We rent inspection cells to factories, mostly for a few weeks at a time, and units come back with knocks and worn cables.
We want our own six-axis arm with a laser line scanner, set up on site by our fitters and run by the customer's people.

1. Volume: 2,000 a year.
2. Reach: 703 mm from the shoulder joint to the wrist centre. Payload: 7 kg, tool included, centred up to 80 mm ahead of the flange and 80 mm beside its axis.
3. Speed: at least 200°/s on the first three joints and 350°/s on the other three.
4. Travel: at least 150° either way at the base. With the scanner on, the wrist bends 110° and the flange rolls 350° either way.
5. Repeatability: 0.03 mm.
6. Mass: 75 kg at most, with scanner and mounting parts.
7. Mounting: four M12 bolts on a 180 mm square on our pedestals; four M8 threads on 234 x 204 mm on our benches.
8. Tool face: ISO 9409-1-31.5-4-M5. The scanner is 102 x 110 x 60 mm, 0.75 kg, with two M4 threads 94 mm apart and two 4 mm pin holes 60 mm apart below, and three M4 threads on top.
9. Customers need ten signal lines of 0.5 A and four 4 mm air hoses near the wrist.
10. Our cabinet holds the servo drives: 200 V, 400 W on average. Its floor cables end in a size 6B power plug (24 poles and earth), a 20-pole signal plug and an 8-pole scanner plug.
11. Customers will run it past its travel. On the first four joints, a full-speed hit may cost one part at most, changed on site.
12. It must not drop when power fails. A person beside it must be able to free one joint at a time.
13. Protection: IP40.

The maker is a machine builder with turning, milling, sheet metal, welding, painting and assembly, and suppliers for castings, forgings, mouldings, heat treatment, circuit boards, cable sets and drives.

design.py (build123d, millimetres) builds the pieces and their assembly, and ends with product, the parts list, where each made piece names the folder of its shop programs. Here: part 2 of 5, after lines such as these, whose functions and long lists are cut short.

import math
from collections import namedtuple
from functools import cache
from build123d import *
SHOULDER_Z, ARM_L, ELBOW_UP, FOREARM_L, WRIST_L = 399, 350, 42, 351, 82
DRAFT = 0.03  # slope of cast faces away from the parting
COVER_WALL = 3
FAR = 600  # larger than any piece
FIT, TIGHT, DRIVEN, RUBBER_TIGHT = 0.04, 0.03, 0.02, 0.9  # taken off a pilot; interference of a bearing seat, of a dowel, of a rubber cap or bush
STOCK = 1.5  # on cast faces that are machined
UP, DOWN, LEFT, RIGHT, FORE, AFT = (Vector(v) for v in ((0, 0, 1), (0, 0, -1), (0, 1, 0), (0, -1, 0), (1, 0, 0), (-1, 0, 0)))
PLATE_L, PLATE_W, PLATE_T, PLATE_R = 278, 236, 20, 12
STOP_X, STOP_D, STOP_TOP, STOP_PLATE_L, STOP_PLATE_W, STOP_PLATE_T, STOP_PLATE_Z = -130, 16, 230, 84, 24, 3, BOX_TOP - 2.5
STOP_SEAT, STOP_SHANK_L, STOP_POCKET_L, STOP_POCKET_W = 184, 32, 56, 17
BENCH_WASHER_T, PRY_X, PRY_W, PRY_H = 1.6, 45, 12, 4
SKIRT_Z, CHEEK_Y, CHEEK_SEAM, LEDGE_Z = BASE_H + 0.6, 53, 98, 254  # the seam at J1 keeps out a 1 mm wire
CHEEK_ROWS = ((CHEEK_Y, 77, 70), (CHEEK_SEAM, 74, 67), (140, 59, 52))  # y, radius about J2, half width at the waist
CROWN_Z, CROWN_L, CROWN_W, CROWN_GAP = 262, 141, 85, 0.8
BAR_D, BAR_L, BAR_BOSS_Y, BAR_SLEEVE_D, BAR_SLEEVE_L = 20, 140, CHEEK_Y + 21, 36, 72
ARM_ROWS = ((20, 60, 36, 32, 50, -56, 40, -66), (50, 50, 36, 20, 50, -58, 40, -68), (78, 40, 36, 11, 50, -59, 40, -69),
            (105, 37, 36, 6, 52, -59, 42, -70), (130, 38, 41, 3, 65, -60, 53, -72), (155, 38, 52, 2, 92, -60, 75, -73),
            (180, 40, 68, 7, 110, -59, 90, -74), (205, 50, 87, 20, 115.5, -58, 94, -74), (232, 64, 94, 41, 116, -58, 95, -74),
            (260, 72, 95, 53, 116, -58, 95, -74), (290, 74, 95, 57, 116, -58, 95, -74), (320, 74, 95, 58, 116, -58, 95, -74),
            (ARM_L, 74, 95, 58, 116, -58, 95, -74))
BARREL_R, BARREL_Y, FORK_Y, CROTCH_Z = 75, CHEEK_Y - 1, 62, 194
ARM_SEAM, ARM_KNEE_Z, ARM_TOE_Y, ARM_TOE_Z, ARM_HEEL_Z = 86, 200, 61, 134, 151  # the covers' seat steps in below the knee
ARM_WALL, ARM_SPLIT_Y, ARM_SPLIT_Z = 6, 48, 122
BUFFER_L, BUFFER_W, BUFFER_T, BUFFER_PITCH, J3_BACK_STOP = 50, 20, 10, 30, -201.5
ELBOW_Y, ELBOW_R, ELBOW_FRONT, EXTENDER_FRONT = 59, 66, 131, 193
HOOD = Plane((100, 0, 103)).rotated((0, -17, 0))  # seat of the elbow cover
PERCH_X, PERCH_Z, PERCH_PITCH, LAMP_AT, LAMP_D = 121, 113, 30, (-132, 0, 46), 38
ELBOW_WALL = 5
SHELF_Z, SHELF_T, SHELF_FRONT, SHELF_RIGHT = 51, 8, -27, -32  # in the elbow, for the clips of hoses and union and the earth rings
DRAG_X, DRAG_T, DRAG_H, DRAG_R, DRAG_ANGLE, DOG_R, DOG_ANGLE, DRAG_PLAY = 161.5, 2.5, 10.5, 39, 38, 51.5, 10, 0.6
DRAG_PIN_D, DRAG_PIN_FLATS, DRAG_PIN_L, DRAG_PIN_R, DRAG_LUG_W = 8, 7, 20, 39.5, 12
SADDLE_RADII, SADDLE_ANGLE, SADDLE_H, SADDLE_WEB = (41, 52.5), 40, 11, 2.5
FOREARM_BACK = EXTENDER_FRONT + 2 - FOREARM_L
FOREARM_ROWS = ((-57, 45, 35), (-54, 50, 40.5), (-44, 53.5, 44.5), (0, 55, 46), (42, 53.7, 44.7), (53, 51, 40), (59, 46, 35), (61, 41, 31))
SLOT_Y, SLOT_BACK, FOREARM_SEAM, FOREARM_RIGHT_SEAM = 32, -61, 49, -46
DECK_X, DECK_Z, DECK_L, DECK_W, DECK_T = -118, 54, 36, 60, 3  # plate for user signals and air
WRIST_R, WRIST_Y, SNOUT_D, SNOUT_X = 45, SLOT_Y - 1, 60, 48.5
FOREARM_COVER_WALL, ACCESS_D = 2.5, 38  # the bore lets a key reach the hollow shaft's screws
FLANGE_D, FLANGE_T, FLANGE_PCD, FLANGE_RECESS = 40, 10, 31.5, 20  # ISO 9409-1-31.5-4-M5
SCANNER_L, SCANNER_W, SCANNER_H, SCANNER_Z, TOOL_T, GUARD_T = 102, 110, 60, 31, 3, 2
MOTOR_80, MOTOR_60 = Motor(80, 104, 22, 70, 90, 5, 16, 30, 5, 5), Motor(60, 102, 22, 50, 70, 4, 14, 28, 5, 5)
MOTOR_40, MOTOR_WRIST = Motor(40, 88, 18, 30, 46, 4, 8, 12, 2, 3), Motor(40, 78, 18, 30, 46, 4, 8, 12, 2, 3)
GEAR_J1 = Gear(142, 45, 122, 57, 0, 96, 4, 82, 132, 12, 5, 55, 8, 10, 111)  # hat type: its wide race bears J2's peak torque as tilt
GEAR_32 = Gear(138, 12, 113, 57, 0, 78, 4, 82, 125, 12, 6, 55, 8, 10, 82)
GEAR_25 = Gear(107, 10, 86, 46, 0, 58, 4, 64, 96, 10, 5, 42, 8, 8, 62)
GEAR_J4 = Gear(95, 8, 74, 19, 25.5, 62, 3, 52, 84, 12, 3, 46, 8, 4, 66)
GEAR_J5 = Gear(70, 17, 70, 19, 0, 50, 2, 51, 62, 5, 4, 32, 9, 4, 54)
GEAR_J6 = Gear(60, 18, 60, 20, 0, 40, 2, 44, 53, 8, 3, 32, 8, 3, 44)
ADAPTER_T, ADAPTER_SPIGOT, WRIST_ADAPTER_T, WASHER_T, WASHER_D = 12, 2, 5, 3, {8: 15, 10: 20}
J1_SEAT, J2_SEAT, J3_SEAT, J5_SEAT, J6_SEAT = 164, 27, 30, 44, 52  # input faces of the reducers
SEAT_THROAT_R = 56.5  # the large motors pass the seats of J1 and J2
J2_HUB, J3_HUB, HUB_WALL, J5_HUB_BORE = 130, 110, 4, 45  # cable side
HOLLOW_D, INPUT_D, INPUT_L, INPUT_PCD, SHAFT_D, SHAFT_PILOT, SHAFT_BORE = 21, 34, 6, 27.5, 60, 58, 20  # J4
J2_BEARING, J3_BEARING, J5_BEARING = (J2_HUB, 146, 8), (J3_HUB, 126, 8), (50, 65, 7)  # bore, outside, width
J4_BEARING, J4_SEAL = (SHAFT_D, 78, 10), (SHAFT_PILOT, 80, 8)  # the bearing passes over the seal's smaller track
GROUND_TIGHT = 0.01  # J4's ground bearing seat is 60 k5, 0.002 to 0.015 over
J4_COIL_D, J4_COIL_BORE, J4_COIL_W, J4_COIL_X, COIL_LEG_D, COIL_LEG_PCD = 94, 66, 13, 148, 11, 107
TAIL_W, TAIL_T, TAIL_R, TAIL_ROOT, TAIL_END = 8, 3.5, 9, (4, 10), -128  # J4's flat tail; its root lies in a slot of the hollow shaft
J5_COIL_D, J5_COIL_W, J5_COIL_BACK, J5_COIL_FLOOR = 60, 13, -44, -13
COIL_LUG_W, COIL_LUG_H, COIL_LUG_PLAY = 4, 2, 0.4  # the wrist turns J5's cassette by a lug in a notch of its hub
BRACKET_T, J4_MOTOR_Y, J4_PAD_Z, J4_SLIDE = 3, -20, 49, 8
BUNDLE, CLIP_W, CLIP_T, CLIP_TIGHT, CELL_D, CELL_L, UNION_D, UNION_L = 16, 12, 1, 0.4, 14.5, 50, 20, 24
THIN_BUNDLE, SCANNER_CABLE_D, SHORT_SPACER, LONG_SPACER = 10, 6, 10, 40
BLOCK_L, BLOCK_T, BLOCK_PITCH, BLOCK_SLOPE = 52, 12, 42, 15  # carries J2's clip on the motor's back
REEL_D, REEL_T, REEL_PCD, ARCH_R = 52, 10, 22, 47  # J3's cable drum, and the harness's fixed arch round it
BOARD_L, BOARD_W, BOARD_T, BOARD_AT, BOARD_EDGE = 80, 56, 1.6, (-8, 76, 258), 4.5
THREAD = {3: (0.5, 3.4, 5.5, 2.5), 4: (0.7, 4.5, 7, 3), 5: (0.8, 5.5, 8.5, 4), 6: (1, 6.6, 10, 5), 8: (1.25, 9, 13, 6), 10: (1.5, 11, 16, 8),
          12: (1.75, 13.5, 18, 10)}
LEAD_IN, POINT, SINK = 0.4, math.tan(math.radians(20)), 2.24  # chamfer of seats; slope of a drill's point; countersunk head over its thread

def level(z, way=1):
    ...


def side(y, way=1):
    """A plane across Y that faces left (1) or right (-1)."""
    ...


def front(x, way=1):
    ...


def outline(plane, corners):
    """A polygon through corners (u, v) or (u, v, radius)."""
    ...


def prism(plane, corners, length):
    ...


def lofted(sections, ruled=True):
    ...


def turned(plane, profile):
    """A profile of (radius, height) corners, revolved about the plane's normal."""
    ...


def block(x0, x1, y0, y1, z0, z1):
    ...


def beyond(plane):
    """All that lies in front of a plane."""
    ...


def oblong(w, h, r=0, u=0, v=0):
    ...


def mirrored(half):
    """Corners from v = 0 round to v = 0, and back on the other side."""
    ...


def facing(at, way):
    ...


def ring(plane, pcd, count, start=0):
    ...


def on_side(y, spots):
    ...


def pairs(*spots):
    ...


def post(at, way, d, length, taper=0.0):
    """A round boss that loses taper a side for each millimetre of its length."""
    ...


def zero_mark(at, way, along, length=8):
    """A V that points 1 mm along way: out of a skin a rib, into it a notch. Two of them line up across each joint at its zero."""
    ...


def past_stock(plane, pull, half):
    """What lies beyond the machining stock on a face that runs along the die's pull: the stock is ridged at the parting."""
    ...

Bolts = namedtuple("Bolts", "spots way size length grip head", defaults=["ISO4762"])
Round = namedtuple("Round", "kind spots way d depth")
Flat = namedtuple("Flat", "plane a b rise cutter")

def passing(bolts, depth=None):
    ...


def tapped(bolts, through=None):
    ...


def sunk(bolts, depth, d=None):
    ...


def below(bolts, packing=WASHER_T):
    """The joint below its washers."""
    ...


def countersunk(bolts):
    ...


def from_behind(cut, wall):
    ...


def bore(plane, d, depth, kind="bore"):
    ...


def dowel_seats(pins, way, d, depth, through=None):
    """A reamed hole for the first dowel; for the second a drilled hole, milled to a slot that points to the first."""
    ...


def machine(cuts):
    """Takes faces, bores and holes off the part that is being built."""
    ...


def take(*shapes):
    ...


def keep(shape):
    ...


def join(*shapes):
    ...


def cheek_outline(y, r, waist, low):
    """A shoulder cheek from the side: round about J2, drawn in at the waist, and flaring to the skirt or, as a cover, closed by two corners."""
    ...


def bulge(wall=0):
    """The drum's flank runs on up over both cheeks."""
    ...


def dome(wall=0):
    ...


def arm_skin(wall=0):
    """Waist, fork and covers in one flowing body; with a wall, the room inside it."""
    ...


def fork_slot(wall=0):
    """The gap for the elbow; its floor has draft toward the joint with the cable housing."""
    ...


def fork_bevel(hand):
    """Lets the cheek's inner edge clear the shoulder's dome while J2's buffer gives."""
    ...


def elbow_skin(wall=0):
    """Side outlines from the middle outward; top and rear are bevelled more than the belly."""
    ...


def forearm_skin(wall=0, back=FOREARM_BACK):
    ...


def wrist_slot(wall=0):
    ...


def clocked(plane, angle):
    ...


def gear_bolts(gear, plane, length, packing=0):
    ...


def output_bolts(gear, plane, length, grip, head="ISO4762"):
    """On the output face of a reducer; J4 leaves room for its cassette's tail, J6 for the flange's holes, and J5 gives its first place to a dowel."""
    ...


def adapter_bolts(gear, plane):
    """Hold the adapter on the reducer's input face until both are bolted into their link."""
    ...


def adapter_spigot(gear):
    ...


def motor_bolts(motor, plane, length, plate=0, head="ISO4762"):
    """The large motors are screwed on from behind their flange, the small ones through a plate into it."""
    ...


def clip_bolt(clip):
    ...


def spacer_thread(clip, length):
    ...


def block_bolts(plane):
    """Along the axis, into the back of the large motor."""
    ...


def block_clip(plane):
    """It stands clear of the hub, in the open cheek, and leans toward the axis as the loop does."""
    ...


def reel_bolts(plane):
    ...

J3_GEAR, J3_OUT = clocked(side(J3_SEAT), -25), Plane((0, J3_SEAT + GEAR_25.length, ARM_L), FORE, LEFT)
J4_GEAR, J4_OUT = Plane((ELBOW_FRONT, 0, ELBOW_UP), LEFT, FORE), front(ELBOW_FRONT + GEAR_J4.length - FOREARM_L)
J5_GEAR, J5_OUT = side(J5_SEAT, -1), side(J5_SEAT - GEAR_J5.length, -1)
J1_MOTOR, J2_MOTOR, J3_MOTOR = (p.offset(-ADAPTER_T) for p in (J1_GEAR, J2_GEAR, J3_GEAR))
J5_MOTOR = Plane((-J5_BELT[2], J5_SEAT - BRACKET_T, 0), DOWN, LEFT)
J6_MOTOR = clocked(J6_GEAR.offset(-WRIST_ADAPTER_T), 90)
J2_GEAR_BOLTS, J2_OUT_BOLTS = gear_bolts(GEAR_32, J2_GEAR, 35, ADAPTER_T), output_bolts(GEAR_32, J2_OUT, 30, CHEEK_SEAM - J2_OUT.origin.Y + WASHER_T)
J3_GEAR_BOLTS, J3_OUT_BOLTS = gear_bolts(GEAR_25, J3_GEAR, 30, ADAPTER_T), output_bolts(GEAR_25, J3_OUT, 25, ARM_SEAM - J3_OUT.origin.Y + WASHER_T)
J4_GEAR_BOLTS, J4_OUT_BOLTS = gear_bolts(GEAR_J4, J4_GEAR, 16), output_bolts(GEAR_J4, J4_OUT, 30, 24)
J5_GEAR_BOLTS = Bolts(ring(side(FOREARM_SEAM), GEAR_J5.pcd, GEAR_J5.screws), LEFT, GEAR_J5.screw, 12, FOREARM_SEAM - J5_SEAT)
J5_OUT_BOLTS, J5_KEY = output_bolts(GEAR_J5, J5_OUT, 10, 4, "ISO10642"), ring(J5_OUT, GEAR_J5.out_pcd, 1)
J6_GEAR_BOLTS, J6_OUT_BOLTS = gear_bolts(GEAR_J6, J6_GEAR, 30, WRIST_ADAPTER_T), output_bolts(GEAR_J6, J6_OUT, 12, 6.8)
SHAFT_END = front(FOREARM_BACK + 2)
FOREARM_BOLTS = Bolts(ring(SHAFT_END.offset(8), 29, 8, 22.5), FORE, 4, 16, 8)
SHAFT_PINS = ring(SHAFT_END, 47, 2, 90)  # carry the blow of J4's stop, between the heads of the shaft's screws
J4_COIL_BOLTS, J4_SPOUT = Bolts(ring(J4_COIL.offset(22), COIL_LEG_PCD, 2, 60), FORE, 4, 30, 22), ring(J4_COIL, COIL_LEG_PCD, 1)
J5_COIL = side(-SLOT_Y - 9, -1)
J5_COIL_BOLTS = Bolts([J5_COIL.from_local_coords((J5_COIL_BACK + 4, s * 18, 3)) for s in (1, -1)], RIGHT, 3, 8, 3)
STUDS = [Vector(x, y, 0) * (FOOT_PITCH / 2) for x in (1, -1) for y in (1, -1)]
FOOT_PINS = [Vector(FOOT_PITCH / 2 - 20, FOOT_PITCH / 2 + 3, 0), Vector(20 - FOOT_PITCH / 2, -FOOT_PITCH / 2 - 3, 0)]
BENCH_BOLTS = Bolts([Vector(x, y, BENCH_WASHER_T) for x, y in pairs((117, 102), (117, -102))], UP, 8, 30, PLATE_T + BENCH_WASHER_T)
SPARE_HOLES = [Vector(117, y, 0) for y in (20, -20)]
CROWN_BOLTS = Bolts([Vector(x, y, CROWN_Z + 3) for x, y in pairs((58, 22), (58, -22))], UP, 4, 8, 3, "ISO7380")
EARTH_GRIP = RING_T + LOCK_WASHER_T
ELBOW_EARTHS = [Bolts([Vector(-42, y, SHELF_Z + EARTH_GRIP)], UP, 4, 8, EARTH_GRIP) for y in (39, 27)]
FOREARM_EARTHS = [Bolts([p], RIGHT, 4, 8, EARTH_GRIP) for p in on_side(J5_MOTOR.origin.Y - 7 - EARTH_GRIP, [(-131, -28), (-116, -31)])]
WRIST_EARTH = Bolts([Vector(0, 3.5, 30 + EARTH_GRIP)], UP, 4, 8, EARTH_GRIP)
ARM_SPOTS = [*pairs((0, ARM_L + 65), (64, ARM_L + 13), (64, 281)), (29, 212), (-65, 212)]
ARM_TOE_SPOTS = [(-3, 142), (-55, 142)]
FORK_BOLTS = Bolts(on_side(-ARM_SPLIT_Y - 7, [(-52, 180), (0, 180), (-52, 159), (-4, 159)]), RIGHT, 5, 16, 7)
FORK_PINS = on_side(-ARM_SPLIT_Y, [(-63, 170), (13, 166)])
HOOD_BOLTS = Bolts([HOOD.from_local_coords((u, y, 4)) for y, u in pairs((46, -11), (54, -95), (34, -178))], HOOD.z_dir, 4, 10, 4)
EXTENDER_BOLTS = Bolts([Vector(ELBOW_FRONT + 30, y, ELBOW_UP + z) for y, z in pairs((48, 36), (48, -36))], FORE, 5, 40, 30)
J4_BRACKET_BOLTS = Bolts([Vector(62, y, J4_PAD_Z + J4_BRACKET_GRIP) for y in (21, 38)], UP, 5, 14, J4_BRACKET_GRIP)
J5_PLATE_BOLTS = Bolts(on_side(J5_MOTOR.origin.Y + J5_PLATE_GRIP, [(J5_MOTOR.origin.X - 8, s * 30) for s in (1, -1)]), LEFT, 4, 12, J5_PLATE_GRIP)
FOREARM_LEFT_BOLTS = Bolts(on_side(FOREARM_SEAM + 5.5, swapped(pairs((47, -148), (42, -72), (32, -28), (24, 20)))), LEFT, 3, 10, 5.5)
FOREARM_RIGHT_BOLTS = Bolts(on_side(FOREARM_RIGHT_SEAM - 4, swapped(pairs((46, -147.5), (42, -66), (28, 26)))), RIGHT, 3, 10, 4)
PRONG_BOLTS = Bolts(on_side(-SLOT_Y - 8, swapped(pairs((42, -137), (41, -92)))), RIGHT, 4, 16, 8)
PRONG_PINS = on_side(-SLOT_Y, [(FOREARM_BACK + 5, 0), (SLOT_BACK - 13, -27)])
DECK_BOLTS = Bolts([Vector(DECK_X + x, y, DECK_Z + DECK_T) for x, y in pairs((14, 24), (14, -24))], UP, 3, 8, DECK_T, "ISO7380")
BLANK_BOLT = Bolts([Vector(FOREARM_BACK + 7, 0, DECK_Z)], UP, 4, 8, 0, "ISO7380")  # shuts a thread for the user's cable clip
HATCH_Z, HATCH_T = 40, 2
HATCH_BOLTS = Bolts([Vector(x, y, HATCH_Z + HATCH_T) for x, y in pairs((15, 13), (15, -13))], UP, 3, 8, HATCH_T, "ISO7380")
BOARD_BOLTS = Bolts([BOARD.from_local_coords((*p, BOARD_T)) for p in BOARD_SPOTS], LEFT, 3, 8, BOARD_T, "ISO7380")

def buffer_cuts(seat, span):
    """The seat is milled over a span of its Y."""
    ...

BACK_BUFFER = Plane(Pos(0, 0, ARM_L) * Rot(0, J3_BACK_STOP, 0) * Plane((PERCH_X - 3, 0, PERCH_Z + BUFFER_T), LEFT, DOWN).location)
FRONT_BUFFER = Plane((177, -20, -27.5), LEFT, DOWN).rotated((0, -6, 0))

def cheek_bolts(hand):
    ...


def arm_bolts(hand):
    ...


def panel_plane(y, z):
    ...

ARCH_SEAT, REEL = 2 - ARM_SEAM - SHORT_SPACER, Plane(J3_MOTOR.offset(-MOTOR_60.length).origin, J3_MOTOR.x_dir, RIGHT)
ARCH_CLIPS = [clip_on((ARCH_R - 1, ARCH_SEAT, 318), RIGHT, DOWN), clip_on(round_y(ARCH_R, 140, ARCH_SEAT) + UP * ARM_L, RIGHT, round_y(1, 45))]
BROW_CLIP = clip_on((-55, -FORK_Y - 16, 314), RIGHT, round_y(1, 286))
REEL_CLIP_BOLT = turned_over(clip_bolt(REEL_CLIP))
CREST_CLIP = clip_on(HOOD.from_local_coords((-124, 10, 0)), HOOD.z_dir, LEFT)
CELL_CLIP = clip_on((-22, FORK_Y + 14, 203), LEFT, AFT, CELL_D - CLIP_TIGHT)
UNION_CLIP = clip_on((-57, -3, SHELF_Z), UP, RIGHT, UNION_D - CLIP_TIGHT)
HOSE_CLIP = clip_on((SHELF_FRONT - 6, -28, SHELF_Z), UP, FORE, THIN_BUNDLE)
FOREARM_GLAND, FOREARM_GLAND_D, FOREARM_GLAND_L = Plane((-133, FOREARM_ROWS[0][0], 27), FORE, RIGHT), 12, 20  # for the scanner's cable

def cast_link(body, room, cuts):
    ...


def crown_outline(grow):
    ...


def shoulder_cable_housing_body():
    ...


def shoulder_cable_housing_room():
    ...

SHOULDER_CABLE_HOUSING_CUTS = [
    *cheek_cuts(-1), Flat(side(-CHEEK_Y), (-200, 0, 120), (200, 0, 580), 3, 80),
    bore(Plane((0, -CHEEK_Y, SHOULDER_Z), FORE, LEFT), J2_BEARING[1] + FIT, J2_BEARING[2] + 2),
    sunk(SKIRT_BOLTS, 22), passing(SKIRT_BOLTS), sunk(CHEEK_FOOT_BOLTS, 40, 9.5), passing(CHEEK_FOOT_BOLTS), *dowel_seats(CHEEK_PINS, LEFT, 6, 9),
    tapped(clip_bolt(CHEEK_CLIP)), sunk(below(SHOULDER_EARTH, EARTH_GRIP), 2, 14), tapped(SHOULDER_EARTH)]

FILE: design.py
def make_shoulder_cable_housing():
    return cast_link(shoulder_cable_housing_body(), shoulder_cable_housing_room(), SHOULDER_CABLE_HOUSING_CUTS)


def arm_cover_space(hand, stock=0.0, toe=ARM_TOE_Z, lean=-5):
    """All that lies outside the seat of an arm cover."""
    seat = [(200, toe + stock + lean), (ARM_TOE_Y + stock, toe + stock), (ARM_TOE_Y + stock, ARM_HEEL_Z), (ARM_SEAM + stock, ARM_KNEE_Z),
            (ARM_SEAM + stock, FAR), (200, FAR)]
    return prism(front(-200), [(hand * y, z) for y, z in seat], 400)


def arm_seat_cuts(hand):
    heel, knee = Vector(-100, hand * ARM_TOE_Y, ARM_HEEL_Z), Vector(100, hand * ARM_SEAM, ARM_KNEE_Z)
    slope = Vector(0, knee.Y - heel.Y, knee.Z - heel.Z)
    return [Flat(side(knee.Y, hand), (-170, 0, ARM_KNEE_Z - 40), (170, 0, 520), 3, 80),
            Flat(side(heel.Y, hand), (-100, 0, ARM_TOE_Z - 1), (100, 0, ARM_HEEL_Z), 14, 16),
            Flat(Plane(heel, FORE, slope.cross(FORE) * hand), heel, knee + slope * 0.2, 3, 20), tapped(arm_bolts(hand))]


@cache
def arm_hollow():
    """The room in waist and cheeks, with the bosses for the left cover."""
    with BuildPart() as room:
        join(arm_skin(ARM_WALL))
        take(fork_slot(ARM_WALL + 2))
        take(*[post(p, LEFT, 13, ARM_SEAM - FORK_Y + 2) for p in on_side(FORK_Y, ARM_SPOTS)],
             *[prism(side(ARM_TOE_Y + 3, -1), oblong(10, 40, 4.5, x, z - 15), 14) for x, z in ARM_TOE_SPOTS])
    return room.part


def clip_pad(clip, depth, back=0, stock=0.0):
    """Under a clip and its foot, and back beyond its loop."""
    return prism(-clip.plane.offset(stock - clip.d / 2 - CLIP_T), oblong(CLIP_W, clip.d / 2 + 17 + back, 5, 0, (back - clip.d / 2 - 6) / 2), depth + stock)


def upper_arm_body():
    split = -ARM_SPLIT_Y - STOCK
    with BuildPart() as body:
        join(arm_skin())
        take(prism(front(-200), [(split, FAR), (split, ARM_SPLIT_Z + STOCK), (-200, ARM_SPLIT_Z - 3), (-200, FAR)], 400))
        take(fork_slot())
        take(fork_bevel(1), prism(side(53, -1), oblong(2, 9, 0.8, 0, BARREL_R + 7), 4))  # the notch is J2's zero mark
        take(arm_cover_space(1, STOCK))
        join(turned(side(0), [(0, -CHEEK_Y - 8 - STOCK), (J2_HUB / 2 + STOCK, -CHEEK_Y - 8 - STOCK), (J2_HUB / 2 + 2, -BARREL_Y),
                              (BARREL_R - 1, -BARREL_Y, 2), (BARREL_R + 0.6, 0), (BARREL_R - 1, BARREL_Y + STOCK), (0, BARREL_Y + STOCK)]))
    return body.part


def upper_arm_room():
    seat = J2_MOTOR.origin.Y
    with BuildPart() as room:
        join(arm_hollow())
        take(prism(front(-200), [(13 - ARM_SPLIT_Y, FAR), (13 - ARM_SPLIT_Y, ARM_SPLIT_Z), (-200, -100), (-200, FAR)], 400))
        take(post((0, seat - 15, 0), LEFT, 2 * BARREL_R, 80), post((0, FORK_Y, ARM_L), LEFT, GEAR_25.body + 17, 30),
             *[post(p - LEFT * BOARD_T, RIGHT, 8, 10, -0.1) for p in BOARD_BOLTS.spots],
             post(CELL_CLIP.plane.from_local_coords((0, 8, -CELL_CLIP.d / 2 - CLIP_T)), RIGHT, 22, 10, -0.1),
             *[post(p, RIGHT, 10, 14) for p in ring(CELL_CLIP.plane.offset(-3), CELL_L + 11, 2)],  # keep the cell in place
             prism(-BACK_BUFFER.offset(8), oblong(BUFFER_L + 6, BUFFER_W + 10), 21))
        join(turned(side(0), [(0, -85), (J2_HUB / 2 - HUB_WALL, -85), (J2_HUB / 2 - HUB_WALL, ARM_WALL - BARREL_Y),
                              (BARREL_R - ARM_WALL, ARM_WALL - BARREL_Y, 4),
                              (BARREL_R - ARM_WALL, seat - 14), (SEAT_THROAT_R, seat - 11), (SEAT_THROAT_R, seat + STOCK),
                              (67, seat + STOCK), (67, 80), (0, 80)]))
        join(prism(side(-20, -1), oblong(28, 36, 8, -28, 166), 50))
    return Compound([*room.solids(), post((0, 35, ARM_L), LEFT, GEAR_25.body + 3, J3_OUT.origin.Y - 38)])


UPPER_ARM_CUTS = [
    *arm_seat_cuts(1), Flat(side(BARREL_Y), (-110, 0, -110), (110, 0, 80), 3, 20), Flat(side(-CHEEK_Y - 8, -1), (-110, 0, -110), (110, 0, 80), 3, 20),
    Flat(side(-ARM_SPLIT_Y, -1), (-110, 0, ARM_SPLIT_Z - 0.3), (80, 0, 220), 16, 20),
    bore(side(BARREL_Y), GEAR_32.od, BARREL_Y - J2_MOTOR.origin.Y), tapped(J2_GEAR_BOLTS, 14),
    bore(side(-CHEEK_Y - 8, -1), J2_HUB + TIGHT, J2_BEARING[2], "spigot"), *buffer_cuts(BACK_BUFFER, (-BUFFER_W / 2 - 1, BUFFER_W)),
    bore(-J3_OUT.offset(-3), GEAR_25.out, 3), passing(below(J3_OUT_BOLTS)), tapped(BOARD_BOLTS), tapped(clip_bolt(CELL_CLIP)),
    tapped(FORK_BOLTS, 13), Round("ream", FORK_PINS, RIGHT, 6 - DRIVEN, 9)]


def make_upper_arm():
    return cast_link(upper_arm_body(), upper_arm_room(), UPPER_ARM_CUTS)


def arm_cable_housing_body():
    with BuildPart() as body:
        join(arm_skin())
        join(zero_mark((ARM_ROWS[-1][1] - DRAFT * FORK_Y, 1 - FORK_Y, ARM_L + 0.1), FORE, RIGHT, 10))
        keep(prism(front(-200), [(STOCK - ARM_SPLIT_Y, FAR), (STOCK - ARM_SPLIT_Y, ARM_SPLIT_Z), (-200, ARM_SPLIT_Z + 5), (-200, FAR)], 400))
        take(fork_slot())
        take(fork_bevel(-1))
        take(arm_cover_space(-1, STOCK))
    return body.part


def arm_cable_housing_room():
    with BuildPart() as room:
        join(arm_hollow().mirror(Plane.XZ))
        take(beyond(side(-ARM_SPLIT_Y - 8)))
        join(prism(side(-25, -1), oblong(28, 36, 8, -28, 166), 50), post((0, -40, ARM_L), RIGHT, J3_HUB - 2, 40))
        take(clip_pad(BROW_CLIP, 9, 18), *[prism(-clip.plane.offset(-BUNDLE / 2 - CLIP_T - SHORT_SPACER), oblong(11, 20, 5, 0, -BUNDLE / 2 - 10.5), 16)
                                           for clip in ARCH_CLIPS])
    return room.part


ARM_CABLE_HOUSING_CUTS = [
    *arm_seat_cuts(-1), Flat(side(-ARM_SPLIT_Y), (-170, 0, 80), (130, 0, 240), 3, 80),
    bore(Plane((0, -FORK_Y, ARM_L), FORE, LEFT), J3_HUB + 10, 9.5, "recess"),
    bore(Plane((0, -FORK_Y, ARM_L), FORE, LEFT), J3_BEARING[1], J3_BEARING[2] + 0.5),
    sunk(FORK_BOLTS, 12), passing(FORK_BOLTS), *dowel_seats(FORK_PINS, LEFT, 6, 9), tapped(clip_bolt(BROW_CLIP)),
    *[spacer_thread(clip, SHORT_SPACER) for clip in ARCH_CLIPS]]


def make_arm_cable_housing():
    return cast_link(arm_cable_housing_body(), arm_cable_housing_room(), ARM_CABLE_HOUSING_CUTS)


def elbow_housing_body():
    gap, hub = FORK_Y - 1, FORK_Y + 8 + STOCK
    perch = lambda g: mirrored([(PERCH_X + 8 + g, 0), (PERCH_X + 7 + g, 24 + g, 6), (PERCH_X - 7 - g, 24 + g, 6), (PERCH_X - 8 - g, 0)])
    with BuildPart() as body:
        join(elbow_skin())
        with BuildPart(mode=Mode.PRIVATE) as wedge:
            join(past_stock(HOOD, LEFT, ELBOW_Y))
            keep(past_stock(Plane(HOOD.origin, LEFT, -HOOD.x_dir), LEFT, ELBOW_Y))
        take(wedge.part)
        take(past_stock(front(ELBOW_FRONT), LEFT, ELBOW_Y))
        join(turned(side(0), [(0, -hub), (J3_HUB / 2 + STOCK, -hub), (J3_HUB / 2 + 2, -gap), (ELBOW_R - 2, -gap), (ELBOW_R, 0),
                              (ELBOW_R - 2, gap + STOCK), (0, gap + STOCK)]))
        join(lofted([outline(level(z), perch(g)) for z, g in ((PERCH_Z - 12, 2), (PERCH_Z + 4, 0))]))
        take(past_stock(level(PERCH_Z), LEFT, 10))
        take(prism(side(1 - ELBOW_Y, -1), oblong(9, 2, 0.8, ARM_ROWS[-1][1] + 5), 4))  # J3's zero mark
    return body.part


def elbow_housing_room():
    seat = J3_MOTOR.origin.Y
    with BuildPart() as room:
        join(elbow_skin(ELBOW_WALL))
        take(beyond(front(ELBOW_FRONT - 12)))
        take(post((0, seat - 15, 0), LEFT, GEAR_25.od + 12, 70))
        take(block(53, 71, 13, 45, J4_PAD_Z - 10, J4_PAD_Z + STOCK), block(53, 71, 45, 70, J4_PAD_Z - 10, J4_PAD_Z - 1))
        take(*[post(p + HOOD.z_dir * 6, -HOOD.z_dir, 13, 24) for p in HOOD_BOLTS.spots])
        take(block(-90, SHELF_FRONT, SHELF_RIGHT, 70, SHELF_Z - SHELF_T, SHELF_Z + STOCK), clip_pad(CREST_CLIP, 18, stock=STOCK))
        join(turned(side(0), [(0, -95), (J3_HUB / 2 - HUB_WALL, -95), (J3_HUB / 2 - HUB_WALL, -30), (42, -30), (42, seat + STOCK),
                              (GEAR_25.od / 2 - 2, seat + STOCK), (GEAR_25.od / 2 - 2, 85), (0, 85)]))
        join(post((ELBOW_FRONT - 20, 0, ELBOW_UP), FORE, GEAR_J4.body - 4, 45))
    return room.part


ELBOW_HOUSING_CUTS = [
    Flat(HOOD, HOOD.from_local_coords((-220, -90, 0)), HOOD.from_local_coords((0.5, 90, 0)), 14, 20),
    Flat(front(ELBOW_FRONT), (0, -160, -120), (0, 160, 210), 5, 80),
    Flat(side(FORK_Y - 1), (-160, 0, -160), (160, 0, 160), 3, 80), Flat(side(-FORK_Y - 8, -1), (-160, 0, -160), (160, 0, 160), 3, 80),
    Flat(level(PERCH_Z), (PERCH_X - 16, -55, 0), (PERCH_X + 16, 55, 0), 4, 20), Flat(level(J4_PAD_Z), (49, -6, 0), (77, 47, 0), 3, 16),
    bore(side(FORK_Y - 1), GEAR_25.od, FORK_Y - 1 - J3_MOTOR.origin.Y), tapped(J3_GEAR_BOLTS),
    bore(side(-FORK_Y - 8, -1), J3_HUB + TIGHT, J3_BEARING[2], "spigot"),
    bore(J4_GEAR, GEAR_J4.body, 13), tapped(J4_GEAR_BOLTS, 12), tapped(EXTENDER_BOLTS, 12), tapped(HOOD_BOLTS), tapped(J4_BRACKET_BOLTS, 10),
    tapped(J4_COIL_BOLTS, 12), Round("drill", J4_SPOUT, FORE, COIL_LEG_D + 0.5, 13),
    Flat(level(SHELF_Z), (-67, SHELF_RIGHT - 6, 0), (SHELF_FRONT + 6, 3, 0), 3, 10), Flat(level(SHELF_Z), (-67, -10, 0), (-41, 30, 0), 3, 10),
    Flat(level(SHELF_Z), (-62, 19, 0), (-34, 47, 0), 3, 10), tapped(clip_bolt(CREST_CLIP)),
    *[tapped(b, SHELF_T) for b in (clip_bolt(UNION_CLIP), clip_bolt(HOSE_CLIP), *ELBOW_EARTHS)],
    Round("tap", [Vector(PERCH_X, s * PERCH_PITCH / 2, PERCH_Z) for s in (1, -1)], UP, 4, 7)]


def make_elbow_housing():
    return cast_link(elbow_housing_body(), elbow_housing_room(), ELBOW_HOUSING_CUTS)


def extender_body():
    l, w, parting = BUFFER_L / 2 + 1, BUFFER_W / 2 + 1, -FRONT_BUFFER.origin.Y
    pad = lambda g: mirrored([(l + g, w + 1.2 + g, 3), (parting, w + 1.5 + g), (-l - g, w + g, 3)])
    with BuildPart() as boss:
        join(lofted([outline(FRONT_BUFFER.offset(h), pad(g)) for h, g in ((-16, 2), (4, 0))]))
        take(past_stock(FRONT_BUFFER, LEFT, parting + l))
    with BuildPart() as body:
        join(elbow_skin())
        join(boss.part)
        take(prism(side(2 - ELBOW_Y, -1), oblong(16, 2, 0.8, EXTENDER_FRONT, ELBOW_UP), 4))  # J4's zero mark
        take(past_stock(front(ELBOW_FRONT, -1), LEFT, ELBOW_Y), past_stock(front(EXTENDER_FRONT), LEFT, ELBOW_Y))
    return body.part


def extender_room():
    with BuildPart() as room:
        join(elbow_skin(ELBOW_WALL))
        take(beyond(front(ELBOW_FRONT - 20, -1)), beyond(front(EXTENDER_FRONT - 8)))
        take(*[post((ELBOW_FRONT - 5, p.Y, p.Z), FORE, 15, 70) for p in EXTENDER_BOLTS.spots])
        take(*[prism(clocked(J4_GEAR.offset(-5), 90 * k - 12), oblong(24, 6, 0, GEAR_J4.od / 2 + 10.5), 5 + GEAR_J4.flange) for k in range(4)])  # pads that centre it on the reducer
        take(post((EXTENDER_FRONT - 20, 0, ELBOW_UP), FORE, J4_SEAL[1] + 10, 30))
        take(block(DRAG_X + SADDLE_WEB, EXTENDER_FRONT, -DRAG_LUG_W / 2, DRAG_LUG_W / 2, -30, ELBOW_UP - SADDLE_RADII[0]))
        join(post((ELBOW_FRONT, 0, ELBOW_UP), FORE, J4_BEARING[1] - 5, 90))
    return room.part


EXTENDER_MOUTH = J4_GEAR.offset(EXTENDER_FRONT - ELBOW_FRONT)
J4_BEARING_DEPTH = J4_SEAL[2] + J4_BEARING[2] + 1
EXTENDER_CUTS = [
    Flat(front(ELBOW_FRONT, -1), (0, -160, -120), (0, 160, 210), 5, 80), Flat(front(EXTENDER_FRONT), (0, -160, -120), (0, 160, 210), 5, 80),
    bore(-J4_GEAR, GEAR_J4.od, GEAR_J4.flange + 1), bore(EXTENDER_MOUTH, J4_SEAL[1], J4_SEAL[2] + 0.5),
    bore(EXTENDER_MOUTH.offset(-J4_SEAL[2] - 0.5), J4_BEARING[1], J4_BEARING[2] + 2, "seat"), sunk(EXTENDER_BOLTS, 32),
    from_behind(passing(EXTENDER_BOLTS), EXTENDER_BOLTS.grip), *buffer_cuts(FRONT_BUFFER, (-BUFFER_W, BUFFER_W))]


def make_extender():
    return cast_link(extender_body(), extender_room(), EXTENDER_CUTS)


def slot_space():
    """The gap for the wrist, with draft toward its open side."""
    return lofted([outline(side(y, -1), wrist_slot(DRAFT * (SLOT_Y - y))) for y in (-SLOT_Y - 5, SLOT_Y)])


def forearm_body():
    with BuildPart() as body:
        join(forearm_skin(0, FOREARM_BACK - 6))
        join(lofted([outline(level(z), mirrored([(DECK_X + l + 1, 0), (DECK_X + l, w, 5), (DECK_X - l, w, 5), (DECK_X - l - 1, 0)]))
                     for z, l, w in ((DECK_Z - 8, DECK_L / 2 + 3, DECK_W / 2 + 1.5), (DECK_Z + 4, DECK_L / 2, DECK_W / 2))]))
        for off in (past_stock(level(DECK_Z), LEFT, 30) & beyond(front(DECK_X - 24)), past_stock(front(FOREARM_BACK, -1), LEFT, 50),
                    beyond(side(FOREARM_SEAM + STOCK)), beyond(side(-SLOT_Y - STOCK, -1)), slot_space()):
            take(off)
    return body.part


def forearm_bay(y0, y1):
    """The motor's bay, behind the gap for the wrist."""
    return prism(side(y1, -1), mirrored([(SLOT_BACK - 6, 19, 6), (SLOT_BACK - 24, 45.5, 6), (FOREARM_BACK + 11, 48.5, 6)]), y1 - y0)

def forearm_room():
    x, shelf = J5_MOTOR.origin.X, J5_MOTOR.origin.Y
    with BuildPart() as room:
        join(forearm_bay(-55, shelf - 8))
        take(*[post(p + LEFT * 5, LEFT, 13, 18) for p in PRONG_BOLTS.spots], post(PRONG_PINS[1] + RIGHT * 3, LEFT, 10, 13))
        join(prism(side(70, -1), oblong(MOTOR_40.frame + 8, MOTOR_40.frame + 4, 5, x, 0), 45))
        join(prism(side(75, -1), mirrored([(-44, 33, 6), (FOREARM_BACK + 14, 39, 6)]), 75 - shelf - STOCK))
        join(prism(level(40), oblong(22, DECK_W - 10, 6, DECK_X, 0), 35))
    return room.part


FOREARM_CUTS = [
    Flat(side(FOREARM_SEAM), (-260, 0, -150), (150, 0, 150), 3, 80), Flat(side(-SLOT_Y, -1), (-260, 0, -150), (40, 0, 150), 3, 80),
    Flat(front(FOREARM_BACK, -1), (0, -150, -150), (0, 150, 150), 5, 80), Flat(level(DECK_Z), (DECK_X - 23, -60, 0), (DECK_X + 24, 60, 0), 4, 20),
    Flat(side(J5_MOTOR.origin.Y), (J5_MOTOR.origin.X - 27, 0, -38), (J5_MOTOR.origin.X + 26, 0, 38), 8.5, 10),
    bore(front(FOREARM_BACK, -1), SHAFT_PILOT, 2), Round("drill", [SHAFT_END.origin], AFT, SHAFT_BORE, 10),
    from_behind(passing(FOREARM_BOLTS, 10), FOREARM_BOLTS.grip), *dowel_seats(SHAFT_PINS, AFT, 6, 10),
    bore(front(SLOT_BACK + 2), ACCESS_D, SLOT_BACK + 2 - FOREARM_BOLTS.spots[0].X, "spotface"),
    bore(side(SLOT_Y, -1), GEAR_J5.od, J5_SEAT - SLOT_Y), Round("drill", [Vector(0, FOREARM_SEAM, 0)], LEFT, 18, 6), passing(J5_GEAR_BOLTS),
    tapped(FOREARM_LEFT_BOLTS, 5), tapped(J5_PLATE_BOLTS, 8), tapped(PRONG_BOLTS), Round("ream", PRONG_PINS, RIGHT, 4 - DRIVEN, 7),
    tapped(DECK_BOLTS, 7), sunk(BLANK_BOLT, 2, 10), tapped(BLANK_BOLT),
    *[cut for b in FOREARM_EARTHS for cut in (sunk(below(b, EARTH_GRIP), 2, 12), from_behind(tapped(b, 10), 8.5))]]


def make_forearm():
    return cast_link(forearm_body(), forearm_room(), FOREARM_CUTS)


def forearm_cable_housing_body():
    with BuildPart() as body:
        join(forearm_skin(0, FOREARM_BACK - 6))
        join(zero_mark((0, 3 - SLOT_Y, WRIST_R), UP, RIGHT, 11))
        for off in (beyond(side(STOCK - SLOT_Y)), beyond(side(FOREARM_RIGHT_SEAM - STOCK, -1)),
                    past_stock(front(FOREARM_BACK + STOCK, -1), LEFT, SLOT_Y)):
            take(off)
    return body.part


def forearm_cable_housing_room():
    with BuildPart() as room:
        join(forearm_bay(-70, -15))
        take(*[post((p.X, -10, p.Z), RIGHT, 15, 70) for p in PRONG_BOLTS.spots], post((PRONG_PINS[1].X, -10, PRONG_PINS[1].Z), RIGHT, 10, 70))
        take(*[post((p.X, -10, p.Z), RIGHT, 16, 70) for p in FOREARM_RIGHT_BOLTS.spots[:2]])
        join(prism(J5_COIL, oblong(70, 52, 6, -48, 0), 24))
        join(post((0, -15, 0), RIGHT, J5_COIL_D + 2, 55))
    return room.part


FOREARM_CABLE_HOUSING_CUTS = [
    Flat(side(-SLOT_Y), (-260, 0, -150), (150, 0, 150), 3, 80), Flat(side(FOREARM_RIGHT_SEAM, -1), (-260, 0, -150), (150, 0, 150), 3, 80),
    bore(side(-SLOT_Y), J5_BEARING[1], J5_BEARING[2] + 2.5), *dowel_seats(PRONG_PINS, LEFT, 4, 7),
    sunk(PRONG_BOLTS, 6), passing(PRONG_BOLTS), tapped(FOREARM_RIGHT_BOLTS), tapped(J5_COIL_BOLTS, 9)]


def make_forearm_cable_housing():
    return cast_link(forearm_cable_housing_body(), forearm_cable_housing_room(), FOREARM_CABLE_HOUSING_CUTS)


WRIST_HUB_Y = -SLOT_Y - J5_BEARING[2] - 2
HUB_NOTCH_W, HUB_NOTCH_H = COIL_LUG_W + COIL_LUG_PLAY, COIL_LUG_H + COIL_LUG_PLAY


def wrist_body_body():
    hub = J5_BEARING[0] / 2 + STOCK
    with BuildPart() as body:
        join(turned(side(0), [(0, WRIST_HUB_Y - STOCK), (hub, WRIST_HUB_Y - STOCK), (hub + 0.5, -WRIST_Y), (WRIST_R - 1, -WRIST_Y, 2), (WRIST_R, 0),
                              (WRIST_R - 1, WRIST_Y, 2), (0, WRIST_Y)]))
        join(post((0, 0, 0), FORE, SNOUT_D, SNOUT_X + 5))
        take(past_stock(front(SNOUT_X), LEFT, SNOUT_D / 2))
        take(zero_mark((0, -WRIST_Y - 1, WRIST_R - 1), DOWN, LEFT),
             prism(side(1 - SNOUT_D / 2, -1), oblong(9, 2, 0.8, SNOUT_X), 4))  # the zero marks of J5 and J6
    return body.part


def wrist_body_room():
    hub = J5_HUB_BORE / 2 - STOCK
    with BuildPart() as room:
        join(turned(side(0), [(0, -65), (hub, -65), (hub, 4 - WRIST_Y), (WRIST_R - 5, 4 - WRIST_Y, 4), (WRIST_R - 5, 21, 3), (0, 21)]))
        take(beyond(level(HATCH_Z - 6)), block(-6, 6, -2, WRIST_Y, MOTOR_40.frame / 2 + 3, HATCH_Z))  # a ledge for the earth ring
        join(prism(front(10), oblong(MOTOR_40.frame + 1.6, MOTOR_40.frame + 1.6, 5), 60))
        join(prism(level(below(WRIST_EARTH, EARTH_GRIP - STOCK).spots[0].Z), oblong(22, 22, 5), 34))
    return room.part


WRIST_BODY_CUTS = [
    Flat(front(SNOUT_X), (0, -130, -130), (0, 130, 130), 4, 80), Flat(level(HATCH_Z), (-36, -18, 0), (36, 18, 0), 6, 10),
    bore(front(SNOUT_X), SNOUT_D - 2, SNOUT_X - J6_MOTOR.origin.X), tapped(J6_GEAR_BOLTS),
    bore(side(WRIST_Y), GEAR_J5.od + 2, 4.5, "recess"), bore(side(WRIST_Y - 4.5), GEAR_J5.out, WRIST_Y - 4.5 - J5_OUT.origin.Y),
    Flat(side(WRIST_HUB_Y, -1), (-120, 0, -120), (120, 0, 120), 3, 80), bore(side(WRIST_HUB_Y, -1), J5_BEARING[0] + TIGHT, J5_BEARING[2], "spigot"),
    from_behind(passing(J5_OUT_BOLTS), J5_OUT_BOLTS.grip), countersunk(J5_OUT_BOLTS), tapped(HATCH_BOLTS, 6),
    bore(side(WRIST_HUB_Y, -1), J5_HUB_BORE, 15), Round("ream", J5_KEY, LEFT, 4 - DRIVEN, J5_OUT_BOLTS.grip + 1),
    Flat(side(WRIST_HUB_Y + HUB_NOTCH_H, -1), (J5_HUB_BORE / 2 - 2 * COIL_LUG_W, 0, -HUB_NOTCH_W / 2),
         (J5_BEARING[0] / 2 + 2 * COIL_LUG_W, 0, HUB_NOTCH_W / 2), 3, COIL_LUG_W),
    sunk(below(WRIST_EARTH, EARTH_GRIP), 2, 14), tapped(WRIST_EARTH, 7)]


def make_wrist_body():
    return cast_link(wrist_body_body(), wrist_body_room(), WRIST_BODY_CUTS)


# ---------------------------------------------------------------- die-cast covers: outside with its screw pockets, and inside


def cover_halves(outer, inner, bolts):
    d, way = THREAD[bolts.size][2] + 2.5, bolts.way
    with BuildPart() as outside:
        join(outer)
        take(*[post(p, way, d, 60, -0.04) for p in bolts.spots])
    with BuildPart() as inside:
        join(inner)
        take(*[post(p - way * (bolts.grip + 3), way, d + 4, 70, -0.04) for p in bolts.spots])
    return outside.part, inside.part, bolts


def cover(outside, inside, bolts, *holes):
    with BuildPart() as shell:
        join(outside)
        take(inside)
        machine([passing(bolts), *holes])
    return shell.part


def shoulder_cover_halves():
    shapes = []
    for wall in (0, COVER_WALL):
        (y0, r0, w0), (y1, r1, w1) = CHEEK_ROWS[1:]
        with BuildPart() as body:
            join(lofted([cheek_outline(y0 - wall / 3, r0 - wall, w0 - wall, LEDGE_Z + wall),
                         cheek_outline(y1, r1 - wall, w1 - wall, LEDGE_Z + 3 + wall)]))
            keep(bulge(wall))
        shapes.append(body.part)
    return cover_halves(*shapes, cheek_bolts(1))


def make_shoulder_cover():
    return cover(*shoulder_cover_halves())


def crown_cover_halves():
    shapes = []
    for wall, rim in ((0, 0), (COVER_WALL, 9)):
        with BuildPart() as body:
            join(lofted([outline(level(CROWN_Z + h - wall / 3), crown_outline(-CROWN_GAP - rim - h / 12)) for h in (0, 15)]))
            keep(dome(wall))
        shapes.append(body.part)
    return cover_halves(*shapes, CROWN_BOLTS)


def make_crown_cover():
    return cover(*crown_cover_halves())


def arm_cover_halves():
    return cover_halves(arm_skin() & arm_cover_space(1), arm_skin(COVER_WALL) & arm_cover_space(1, -1, ARM_TOE_Z + 4, 5), arm_bolts(1))


@cache
def make_left_arm_cover():
    return cover(*arm_cover_halves())


def make_right_arm_cover():
    with BuildPart() as shell:
        mirror(make_left_arm_cover(), about=Plane.XZ)
    return shell.part


def elbow_cover_halves():
    """In the frame of its seat."""
    space = lambda wall: prism(side(100, -1), [(-wall, -wall / 3), (-wall - 4, 80), (-300, 80), (-300, -wall / 3)], 200)
    with BuildPart() as outer:
        join(HOOD.to_local_coords(elbow_skin()))
        keep(space(0))
        join(post(LAMP_AT, DOWN, LAMP_D, 5, -0.2))  # blank for a signal lamp
    bolts = HOOD_BOLTS._replace(spots=[HOOD.to_local_coords(p) for p in HOOD_BOLTS.spots], way=UP)
    return cover_halves(outer.part, HOOD.to_local_coords(elbow_skin(COVER_WALL)) & space(COVER_WALL), bolts)


def make_elbow_cover():
    return cover(*elbow_cover_halves())


def forearm_cover_halves(hand):
    seam, bolts = (side(FOREARM_SEAM), FOREARM_LEFT_BOLTS) if hand > 0 else (side(FOREARM_RIGHT_SEAM, -1), FOREARM_RIGHT_BOLTS)
    back = lambda wall: past_stock(front(FOREARM_BACK + STOCK + wall, -1), LEFT, abs(seam.origin.Y))
    outer, inner = [(forearm_skin(wall, FOREARM_BACK - 6) & beyond(seam.offset(-wall / 3))) - back(wall) for wall in (0, FOREARM_COVER_WALL)]
    if hand < 0:
        outer -= prism(side(FOREARM_ROWS[0][0] + 0.6, -1), oblong(16, 2, 0.8, FOREARM_BACK), 4)  # J4's zero mark
    return cover_halves(outer, inner, bolts)


def make_left_forearm_cover():
    return cover(*forearm_cover_halves(1))


GLAND_HOLE = bore(FOREARM_GLAND, FOREARM_GLAND_D + 0.4, FOREARM_COVER_WALL + 1, "cored")


def make_right_forearm_cover():
    return cover(*forearm_cover_halves(-1), GLAND_HOLE)


# ---------------------------------------------------------------- turned pieces, about Z


def chamfered(steps, way=1):
    """The flank of a stepped round, as (radius, z): steps are (diameter, from, to); both ends get a lead-in, on a shaft (1) or in a bore (-1)."""
    flank = [(d / 2, z) for d, *span in steps for z in span]
    (r0, z0), (r1, z1) = flank[0], flank[-1]
    return [(r0 - way * LEAD_IN, z0), (r0, z0 + LEAD_IN), *flank[1:-1], (r1, z1 - LEAD_IN), (r1 - way * LEAD_IN, z1)]


Turning = namedtuple("Turning", "outside inside cuts")


def turning(piece):
    with BuildPart() as part:
        with BuildSketch(Plane.XZ):
            flank = chamfered(piece.outside)
            Polygon(*flank, *(chamfered(piece.inside, -1)[::-1] if piece.inside else [(0, flank[-1][1]), (0, flank[0][1])]), align=None)
        revolve(axis=Axis.Z)
        machine(piece.cuts)
    return part.part


O_RING, O_RING_GROOVE = 2, 1.6


def o_ring_circle(unit):
    return {GEAR_J1: 107, GEAR_32: 107, GEAR_25: 82, MOTOR_80: 76, MOTOR_60: 56}[unit]


def flange_bolts(motor, plane):
    """Into blind threads, so that no grease passes the adapter's O-rings."""
    return motor_bolts(motor, plane, motor.frame // 10 + 6)


def motor_adapter(gear, motor):
    top, tip, bench = level(ADAPTER_T), ADAPTER_T + ADAPTER_SPIGOT, adapter_bolts(gear, level(ADAPTER_T))
    return Turning([(gear.od - 3 * FIT, 0, ADAPTER_T), (adapter_spigot(gear) - FIT / 2, ADAPTER_T, tip)],
                   [(motor.pilot, 0, ADAPTER_T), (gear.cup + 2, ADAPTER_T, tip)], [
        Round("drill", [p - UP * gear.flange for p in gear_bolts(gear, top, 0).spots], UP, THREAD[gear.screw][1], ADAPTER_T + 0.5),
        bore(top, o_ring_circle(gear), O_RING_GROOVE, "groove"), tapped(flange_bolts(motor, Plane.XY)),
        bore(level(0, -1), o_ring_circle(motor), O_RING_GROOVE, "groove"), sunk(bench, ADAPTER_T - bench.grip), passing(bench)])


BASE_ADAPTER, LARGE_ADAPTER, ELBOW_ADAPTER = motor_adapter(GEAR_J1, MOTOR_80), motor_adapter(GEAR_32, MOTOR_80), motor_adapter(GEAR_25, MOTOR_60)
WRIST_SPIGOT = SNOUT_X - J6_MOTOR.origin.X
WRIST_MOTOR_BOLTS = motor_bolts(MOTOR_WRIST, Plane.XY, 10, WRIST_ADAPTER_T, "ISO10642")
WRIST_ADAPTER = Turning([(SNOUT_D - 2 - FIT, 0, WRIST_SPIGOT + 0.1), (GEAR_J6.od + 2.4, WRIST_SPIGOT + 0.1, WRIST_ADAPTER_T + 1.5)],
                        [(MOTOR_WRIST.pilot, 0, WRIST_ADAPTER_T), (GEAR_J6.od, WRIST_ADAPTER_T, WRIST_ADAPTER_T + 1.5)],
                        [Round("drill", ring(level(WRIST_ADAPTER_T), GEAR_J6.pcd, GEAR_J6.screws, 180 / GEAR_J6.screws), UP, THREAD[GEAR_J6.screw][1],
                               WRIST_ADAPTER_T + 0.5),
                         passing(WRIST_MOTOR_BOLTS), countersunk(WRIST_MOTOR_BOLTS)])
SHAFT_L = SHAFT_END.origin.X - J4_OUT.origin.X
SHAFT_SEAT = EXTENDER_FRONT - J4_BEARING_DEPTH - ELBOW_FRONT - GEAR_J4.length
SHAFT_BOLTS = output_bolts(GEAR_J4, Plane.XY, J4_OUT_BOLTS.length, J4_OUT_BOLTS.grip)
COLLAR_D, COLLAR_T = 24, 2  # of the cable liner, clamped between reducer and hollow shaft
DRAG_SEAT_D, DRAG_Z = SHAFT_D + 4, DRAG_X - ELBOW_FRONT - GEAR_J4.length
DRAG_PIN = facing((0, -DRAG_SEAT_D / 2, DRAG_Z + DRAG_T + DRAG_PIN_D / 2 + 0.3), RIGHT)
DRAG_PIN_DEPTH = DRAG_PIN_L + DRAG_SEAT_D / 2 - DRAG_PIN_R
SEAL_TRACK = SHAFT_SEAT + J4_BEARING[2]
GROUND_STEPS = [(SHAFT_D + GROUND_TIGHT, SHAFT_SEAT, SEAL_TRACK), (SHAFT_PILOT - FIT, SEAL_TRACK, SHAFT_L)]
HOLLOW_SHAFT = Turning([(J4_COIL_BORE - 0.2, -2, DRAG_Z - 0.3), (DRAG_SEAT_D, DRAG_Z - 0.3, SHAFT_SEAT), *GROUND_STEPS],
                       [(GEAR_J4.out, -2, 0), (COLLAR_D + 0.4, 0, COLLAR_T), (SHAFT_BORE, COLLAR_T, SHAFT_L)],
                       [sunk(SHAFT_BOLTS, SHAFT_L - SHAFT_BOLTS.grip, 7.5), passing(SHAFT_BOLTS),
                        tapped(FOREARM_BOLTS._replace(spots=[J4_OUT.to_local_coords(p) for p in FOREARM_BOLTS.spots], way=UP)),
                        Flat(level(TAIL_ROOT[1], -1), (-TAIL_W / 2 - 0.2, 0, 0), (TAIL_W / 2 + 0.2, -45, 0), 13, TAIL_W),
                        bore(DRAG_PIN, DRAG_PIN_D, DRAG_PIN_DEPTH, "ream"),
                        Round("ream", [J4_OUT.to_local_coords(p) for p in SHAFT_PINS], UP, 6 - DRIVEN, 8)])
DRAG_PIN_TURNING = Turning([(DRAG_PIN_D + TIGHT, 0, DRAG_PIN_L)], [],
                           [Flat(level(DRAG_PIN_DEPTH), (s * DRAG_PIN_FLATS / 2, -10, 0), (s * 12, 10, 0), DRAG_PIN_L - DRAG_PIN_DEPTH, 6) for s in (1, -1)])
LINER_L = GEAR_J4.length + GEAR_J4.tail + INPUT_L + 21
CABLE_LINER = Turning([(SHAFT_BORE - FIT, -TAIL_ROOT[0], -COLLAR_T - TIGHT), (COLLAR_D, -COLLAR_T - TIGHT, 0), (SHAFT_BORE, 0, LINER_L)],
                      [(SHAFT_BORE - 3, -TAIL_ROOT[0], LINER_L)], [])
TOOL_BOLTS = Bolts(ring(front(TOOL_T), FLANGE_PCD, 4, 45), FORE, 5, 12, TOOL_T)
FLANGE_BOLTS = output_bolts(GEAR_J6, Plane.XY, J6_OUT_BOLTS.length, J6_OUT_BOLTS.grip)
FLANGE_SPIGOT, BUNG_D, CAP_L = 16, 10, 4.5  # a plug over each hub screw keeps the grease in
J6_KEY_D, J6_KEY = 3, ring(Plane.XY, FLANGE_PCD, 1, 180)  # keys the flange to the reducer; the standard's 5 H7 hole is the tool's
TOOL_FLANGE = Turning([(FLANGE_SPIGOT - FIT, -1.5, 0), (FLANGE_D, 0, FLANGE_T)],
                      [(BUNG_D, -1.5, FLANGE_T - 6), (FLANGE_RECESS, FLANGE_T - 6, FLANGE_T)],
                      [sunk(FLANGE_BOLTS, FLANGE_T - FLANGE_BOLTS.grip, 6), passing(FLANGE_BOLTS),
                       Round("tap", ring(level(FLANGE_T), FLANGE_PCD, 4, 45), UP, 5, FLANGE_T + 2),
                       Round("ream", [Vector(FLANGE_PCD / 2, 0, FLANGE_T)], UP, 5, FLANGE_T + 1), Round("ream", J6_KEY, DOWN, J6_KEY_D - DRIVEN, 4)])
PILOT_STEM = 12
TOOL_PILOT = Turning([(FLANGE_RECESS - FIT / 2, -4, 0), (PILOT_STEM + TIGHT, 0, TOOL_T)], [], [])
STOP_PIN = Turning([(STOP_D + TIGHT, -STOP_SHANK_L, STOP_TOP - STOP_SEAT)], [], [])  # no step or groove where it bends
CABLE_DRUM = Turning([(REEL_D, 0, REEL_T)], [], [sunk(reel_bolts(Plane.XY), REEL_T - reel_bolts(Plane.XY).grip), passing(reel_bolts(Plane.XY)),
                                                 tapped(REEL_CLIP_BOLT._replace(spots=[REEL.to_local_coords(REEL_CLIP_BOLT.spots[0])], way=UP), REEL_T)])


def make_base_adapter():
    return turning(BASE_ADAPTER)


def make_large_adapter():
    return turning(LARGE_ADAPTER)


def make_elbow_adapter():
    return turning(ELBOW_ADAPTER)


def make_wrist_adapter():
    return turning(WRIST_ADAPTER)


def make_hollow_shaft():
    return turning(HOLLOW_SHAFT)


def make_cable_liner():
    return turning(CABLE_LINER)


def make_tool_flange():
    return turning(TOOL_FLANGE)


def make_tool_pilot():
    return turning(TOOL_PILOT)


def make_stop_pin():
    with BuildPart() as pin:
        add(turning(STOP_PIN))
        take(post((0, 0, STOP_TOP - STOP_SEAT), DOWN, 4.6, 3.9, math.tan(math.radians(30))))  # centre hole
    return pin.part


def make_drag_pin():
    return turning(DRAG_PIN_TURNING)


def make_cable_drum():
    return turning(CABLE_DRUM)


# ---------------------------------------------------------------- J2's clip block, from the motor's flange

BLOCK_X, BLOCK_Z = (MOTOR_80.frame - BLOCK_T) / 2 + 0.5, MOTOR_80.cap - MOTOR_80.length - BLOCK_T / 2
BLOCK_SEAT = block_clip(Plane.XY).plane.offset(-BUNDLE / 2 - CLIP_T)
CLIP_BLOCK_CUTS = [Flat(BLOCK_SEAT, *[BLOCK_SEAT.from_local_coords((s * BLOCK_T, s * (BLOCK_L / 2 + 12), 0)) for s in (1, -1)], 4, 16),
                   passing(block_bolts(Plane.XY)), tapped(clip_bolt(block_clip(Plane.XY)), BLOCK_T - 1)]


def clip_block_bar():
    return prism(side(BLOCK_L / 2, -1), oblong(BLOCK_T, BLOCK_T, 0, BLOCK_X, BLOCK_Z), BLOCK_L)


def make_clip_block():
    with BuildPart() as bar:
        add(clip_block_bar())
        machine(CLIP_BLOCK_CUTS)
    return bar.part


# ---------------------------------------------------------------- sleeves, ring and buffer of the stops, about Z

SLEEVE_TIGHT = 0.5


def make_bar_sleeve():
    return make_sleeve(BAR_D - SLEEVE_TIGHT, BAR_SLEEVE_D, BAR_SLEEVE_L)


def sector(angle, inset=0):
    """A wedge about X whose flanks lie inset inside the radii at angle either side."""
    apex = inset / math.sin(math.radians(angle))
    return outline(Plane.XY, mirrored([(apex + 60, -60 * math.tan(math.radians(angle)))]) + [(apex, 0)])


def make_drag_ring():
    """The pin's flats lie against either flank of the solid block, and the dog's flanks against the buffer's ends."""
    with BuildPart() as drag:
        with BuildSketch():
            Circle(DRAG_R - 1)
        extrude(amount=DRAG_T)
        for radius, wedge in ((DRAG_R, sector(DRAG_ANGLE, DRAG_PIN_FLATS / 2)), (DOG_R, sector(DOG_ANGLE))):
            with BuildSketch():
                Circle(radius)
                add(wedge, mode=Mode.INTERSECT)
            extrude(amount=DRAG_H)
        take(post((0, 0, 0), UP, DRAG_SEAT_D + DRAG_PLAY, DRAG_H))
    return drag.part


def make_j4_buffer():
    """A solid saddle, glued astride the extender's lug."""
    with BuildPart() as saddle:
        with BuildSketch(Plane.XZ):
            with Locations((sum(SADDLE_RADII) / 2, SADDLE_H / 2)):
                Trapezoid(SADDLE_RADII[1] - SADDLE_RADII[0], SADDLE_H, 89)
        revolve(axis=Axis.Z)
        extrude(sector(SADDLE_ANGLE), SADDLE_H, dir=UP, taper=1, mode=Mode.INTERSECT)
        with BuildSketch(level(SADDLE_WEB)):
            Rectangle(3 * SADDLE_RADII[1], DRAG_LUG_W)
        extrude(amount=SADDLE_H, taper=-1, mode=Mode.SUBTRACT)
    return saddle.part


# ---------------------------------------------------------------- sheet pieces: outline, laser-cut openings, drilled holes

Sheet = namedtuple("Sheet", "plane rim t openings drilled", defaults=[()])
Opening = namedtuple("Opening", "spots w h r")


def round_holes(spots, d):
    return Opening(spots, d, d, d / 2)


def screw_holes(bolts, play=(0, 0)):
    d = THREAD[bolts.size][1]
    return Opening(bolts.spots, d + play[0], d + play[1], d / 2)


def sheet_face(sheet):
    with BuildSketch() as face:
        if isinstance(sheet.rim, list):
            add(outline(Plane.XY, sheet.rim))
        else:
            Circle(sheet.rim / 2)
        for spots, w, h, r in sheet.openings:
            with Locations(*[tuple(sheet.plane.to_local_coords(Vector(p)))[:2] for p in spots]):
                if w == h == 2 * r:
                    Circle(r, mode=Mode.SUBTRACT)
                elif min(w, h) == 2 * r:
                    SlotOverall(max(w, h), 2 * r, rotation=90 * (h > w), mode=Mode.SUBTRACT)
                else:
                    RectangleRounded(w, h, r, mode=Mode.SUBTRACT)
    return face.face()


def sheet_piece(sheet):
    with BuildPart() as part:
        extrude(sheet.plane * sheet_face(sheet), sheet.t, dir=sheet.plane.z_dir)
        machine(sheet.drilled)
    return part.part


def bend_centre(web, leg):
    return web.plane.offset(2 * web.t).origin + leg.plane.offset(2 * web.t).origin


def bent_piece(web, leg, span):
    """Two sheets at a right angle, joined along Y by a bend whose inner radius is their thickness; each plane is its outer face."""
    centre = bend_centre(web, leg)
    root = Plane(centre - web.plane.z_dir * 1.5 * web.t, LEFT, leg.plane.z_dir)
    with BuildPart() as part:
        add([sheet_piece(web), sheet_piece(leg)])
        revolve(outline(root, oblong(span[1] - span[0], web.t, 0, sum(span) / 2)), Axis(centre, web.plane.z_dir.cross(leg.plane.z_dir)), 90)
    return part.part


def deck_plane(x, y):
    return Plane((DECK_X + x, y, DECK_Z + DECK_T), FORE, UP)


# A round flange socket: its flange, the pitch of its screws, its tail behind the plate, and its poles.
Socket = namedtuple("Socket", "flange pitch tail poles")
SOCKET_8, SOCKET_12, SOCKET_20 = Socket(24, 18, 14.5, 8), Socket(24, 18, 16.5, 12), Socket(33, 27, 25, 20)


def socket_bolts(plane, socket=SOCKET_12):
    half = socket.pitch / 2
    return Bolts([plane.from_local_coords((*p, 3)) for p in pairs((half, half), (half, -half))], plane.z_dir, 3, 6, 3, "ISO7380")


SIGNAL_SOCKET, USER_SOCKET, DECK_SOCKET = panel_plane(-34, 94), panel_plane(-34, 140), deck_plane(0, -9)
BRAKE_BUTTON, NETWORK_SOCKET = panel_plane(0, 122), panel_plane(-47, 168)
BASE_PORTS = [panel_plane(30 + y, 142 + z) for y, z in pairs((6, 6), (6, -6))]
DECK_PORTS = [deck_plane(x, 14 + y) for x, y in pairs((5.5, 5), (5.5, -5))]

ADAPTER_PLATE = Sheet(level(-PLATE_T), oblong(PLATE_L, PLATE_W, PLATE_R), PLATE_T, [], [
    passing(below(BENCH_BOLTS, BENCH_WASHER_T)), Round("drill", SPARE_HOLES, UP, 9, PLATE_T + 0.5), Round("tap", STUDS, UP, 12, PLATE_T + 4),
    Round("ream", FOOT_PINS, UP, 6 - DRIVEN, PLATE_T + 1)])
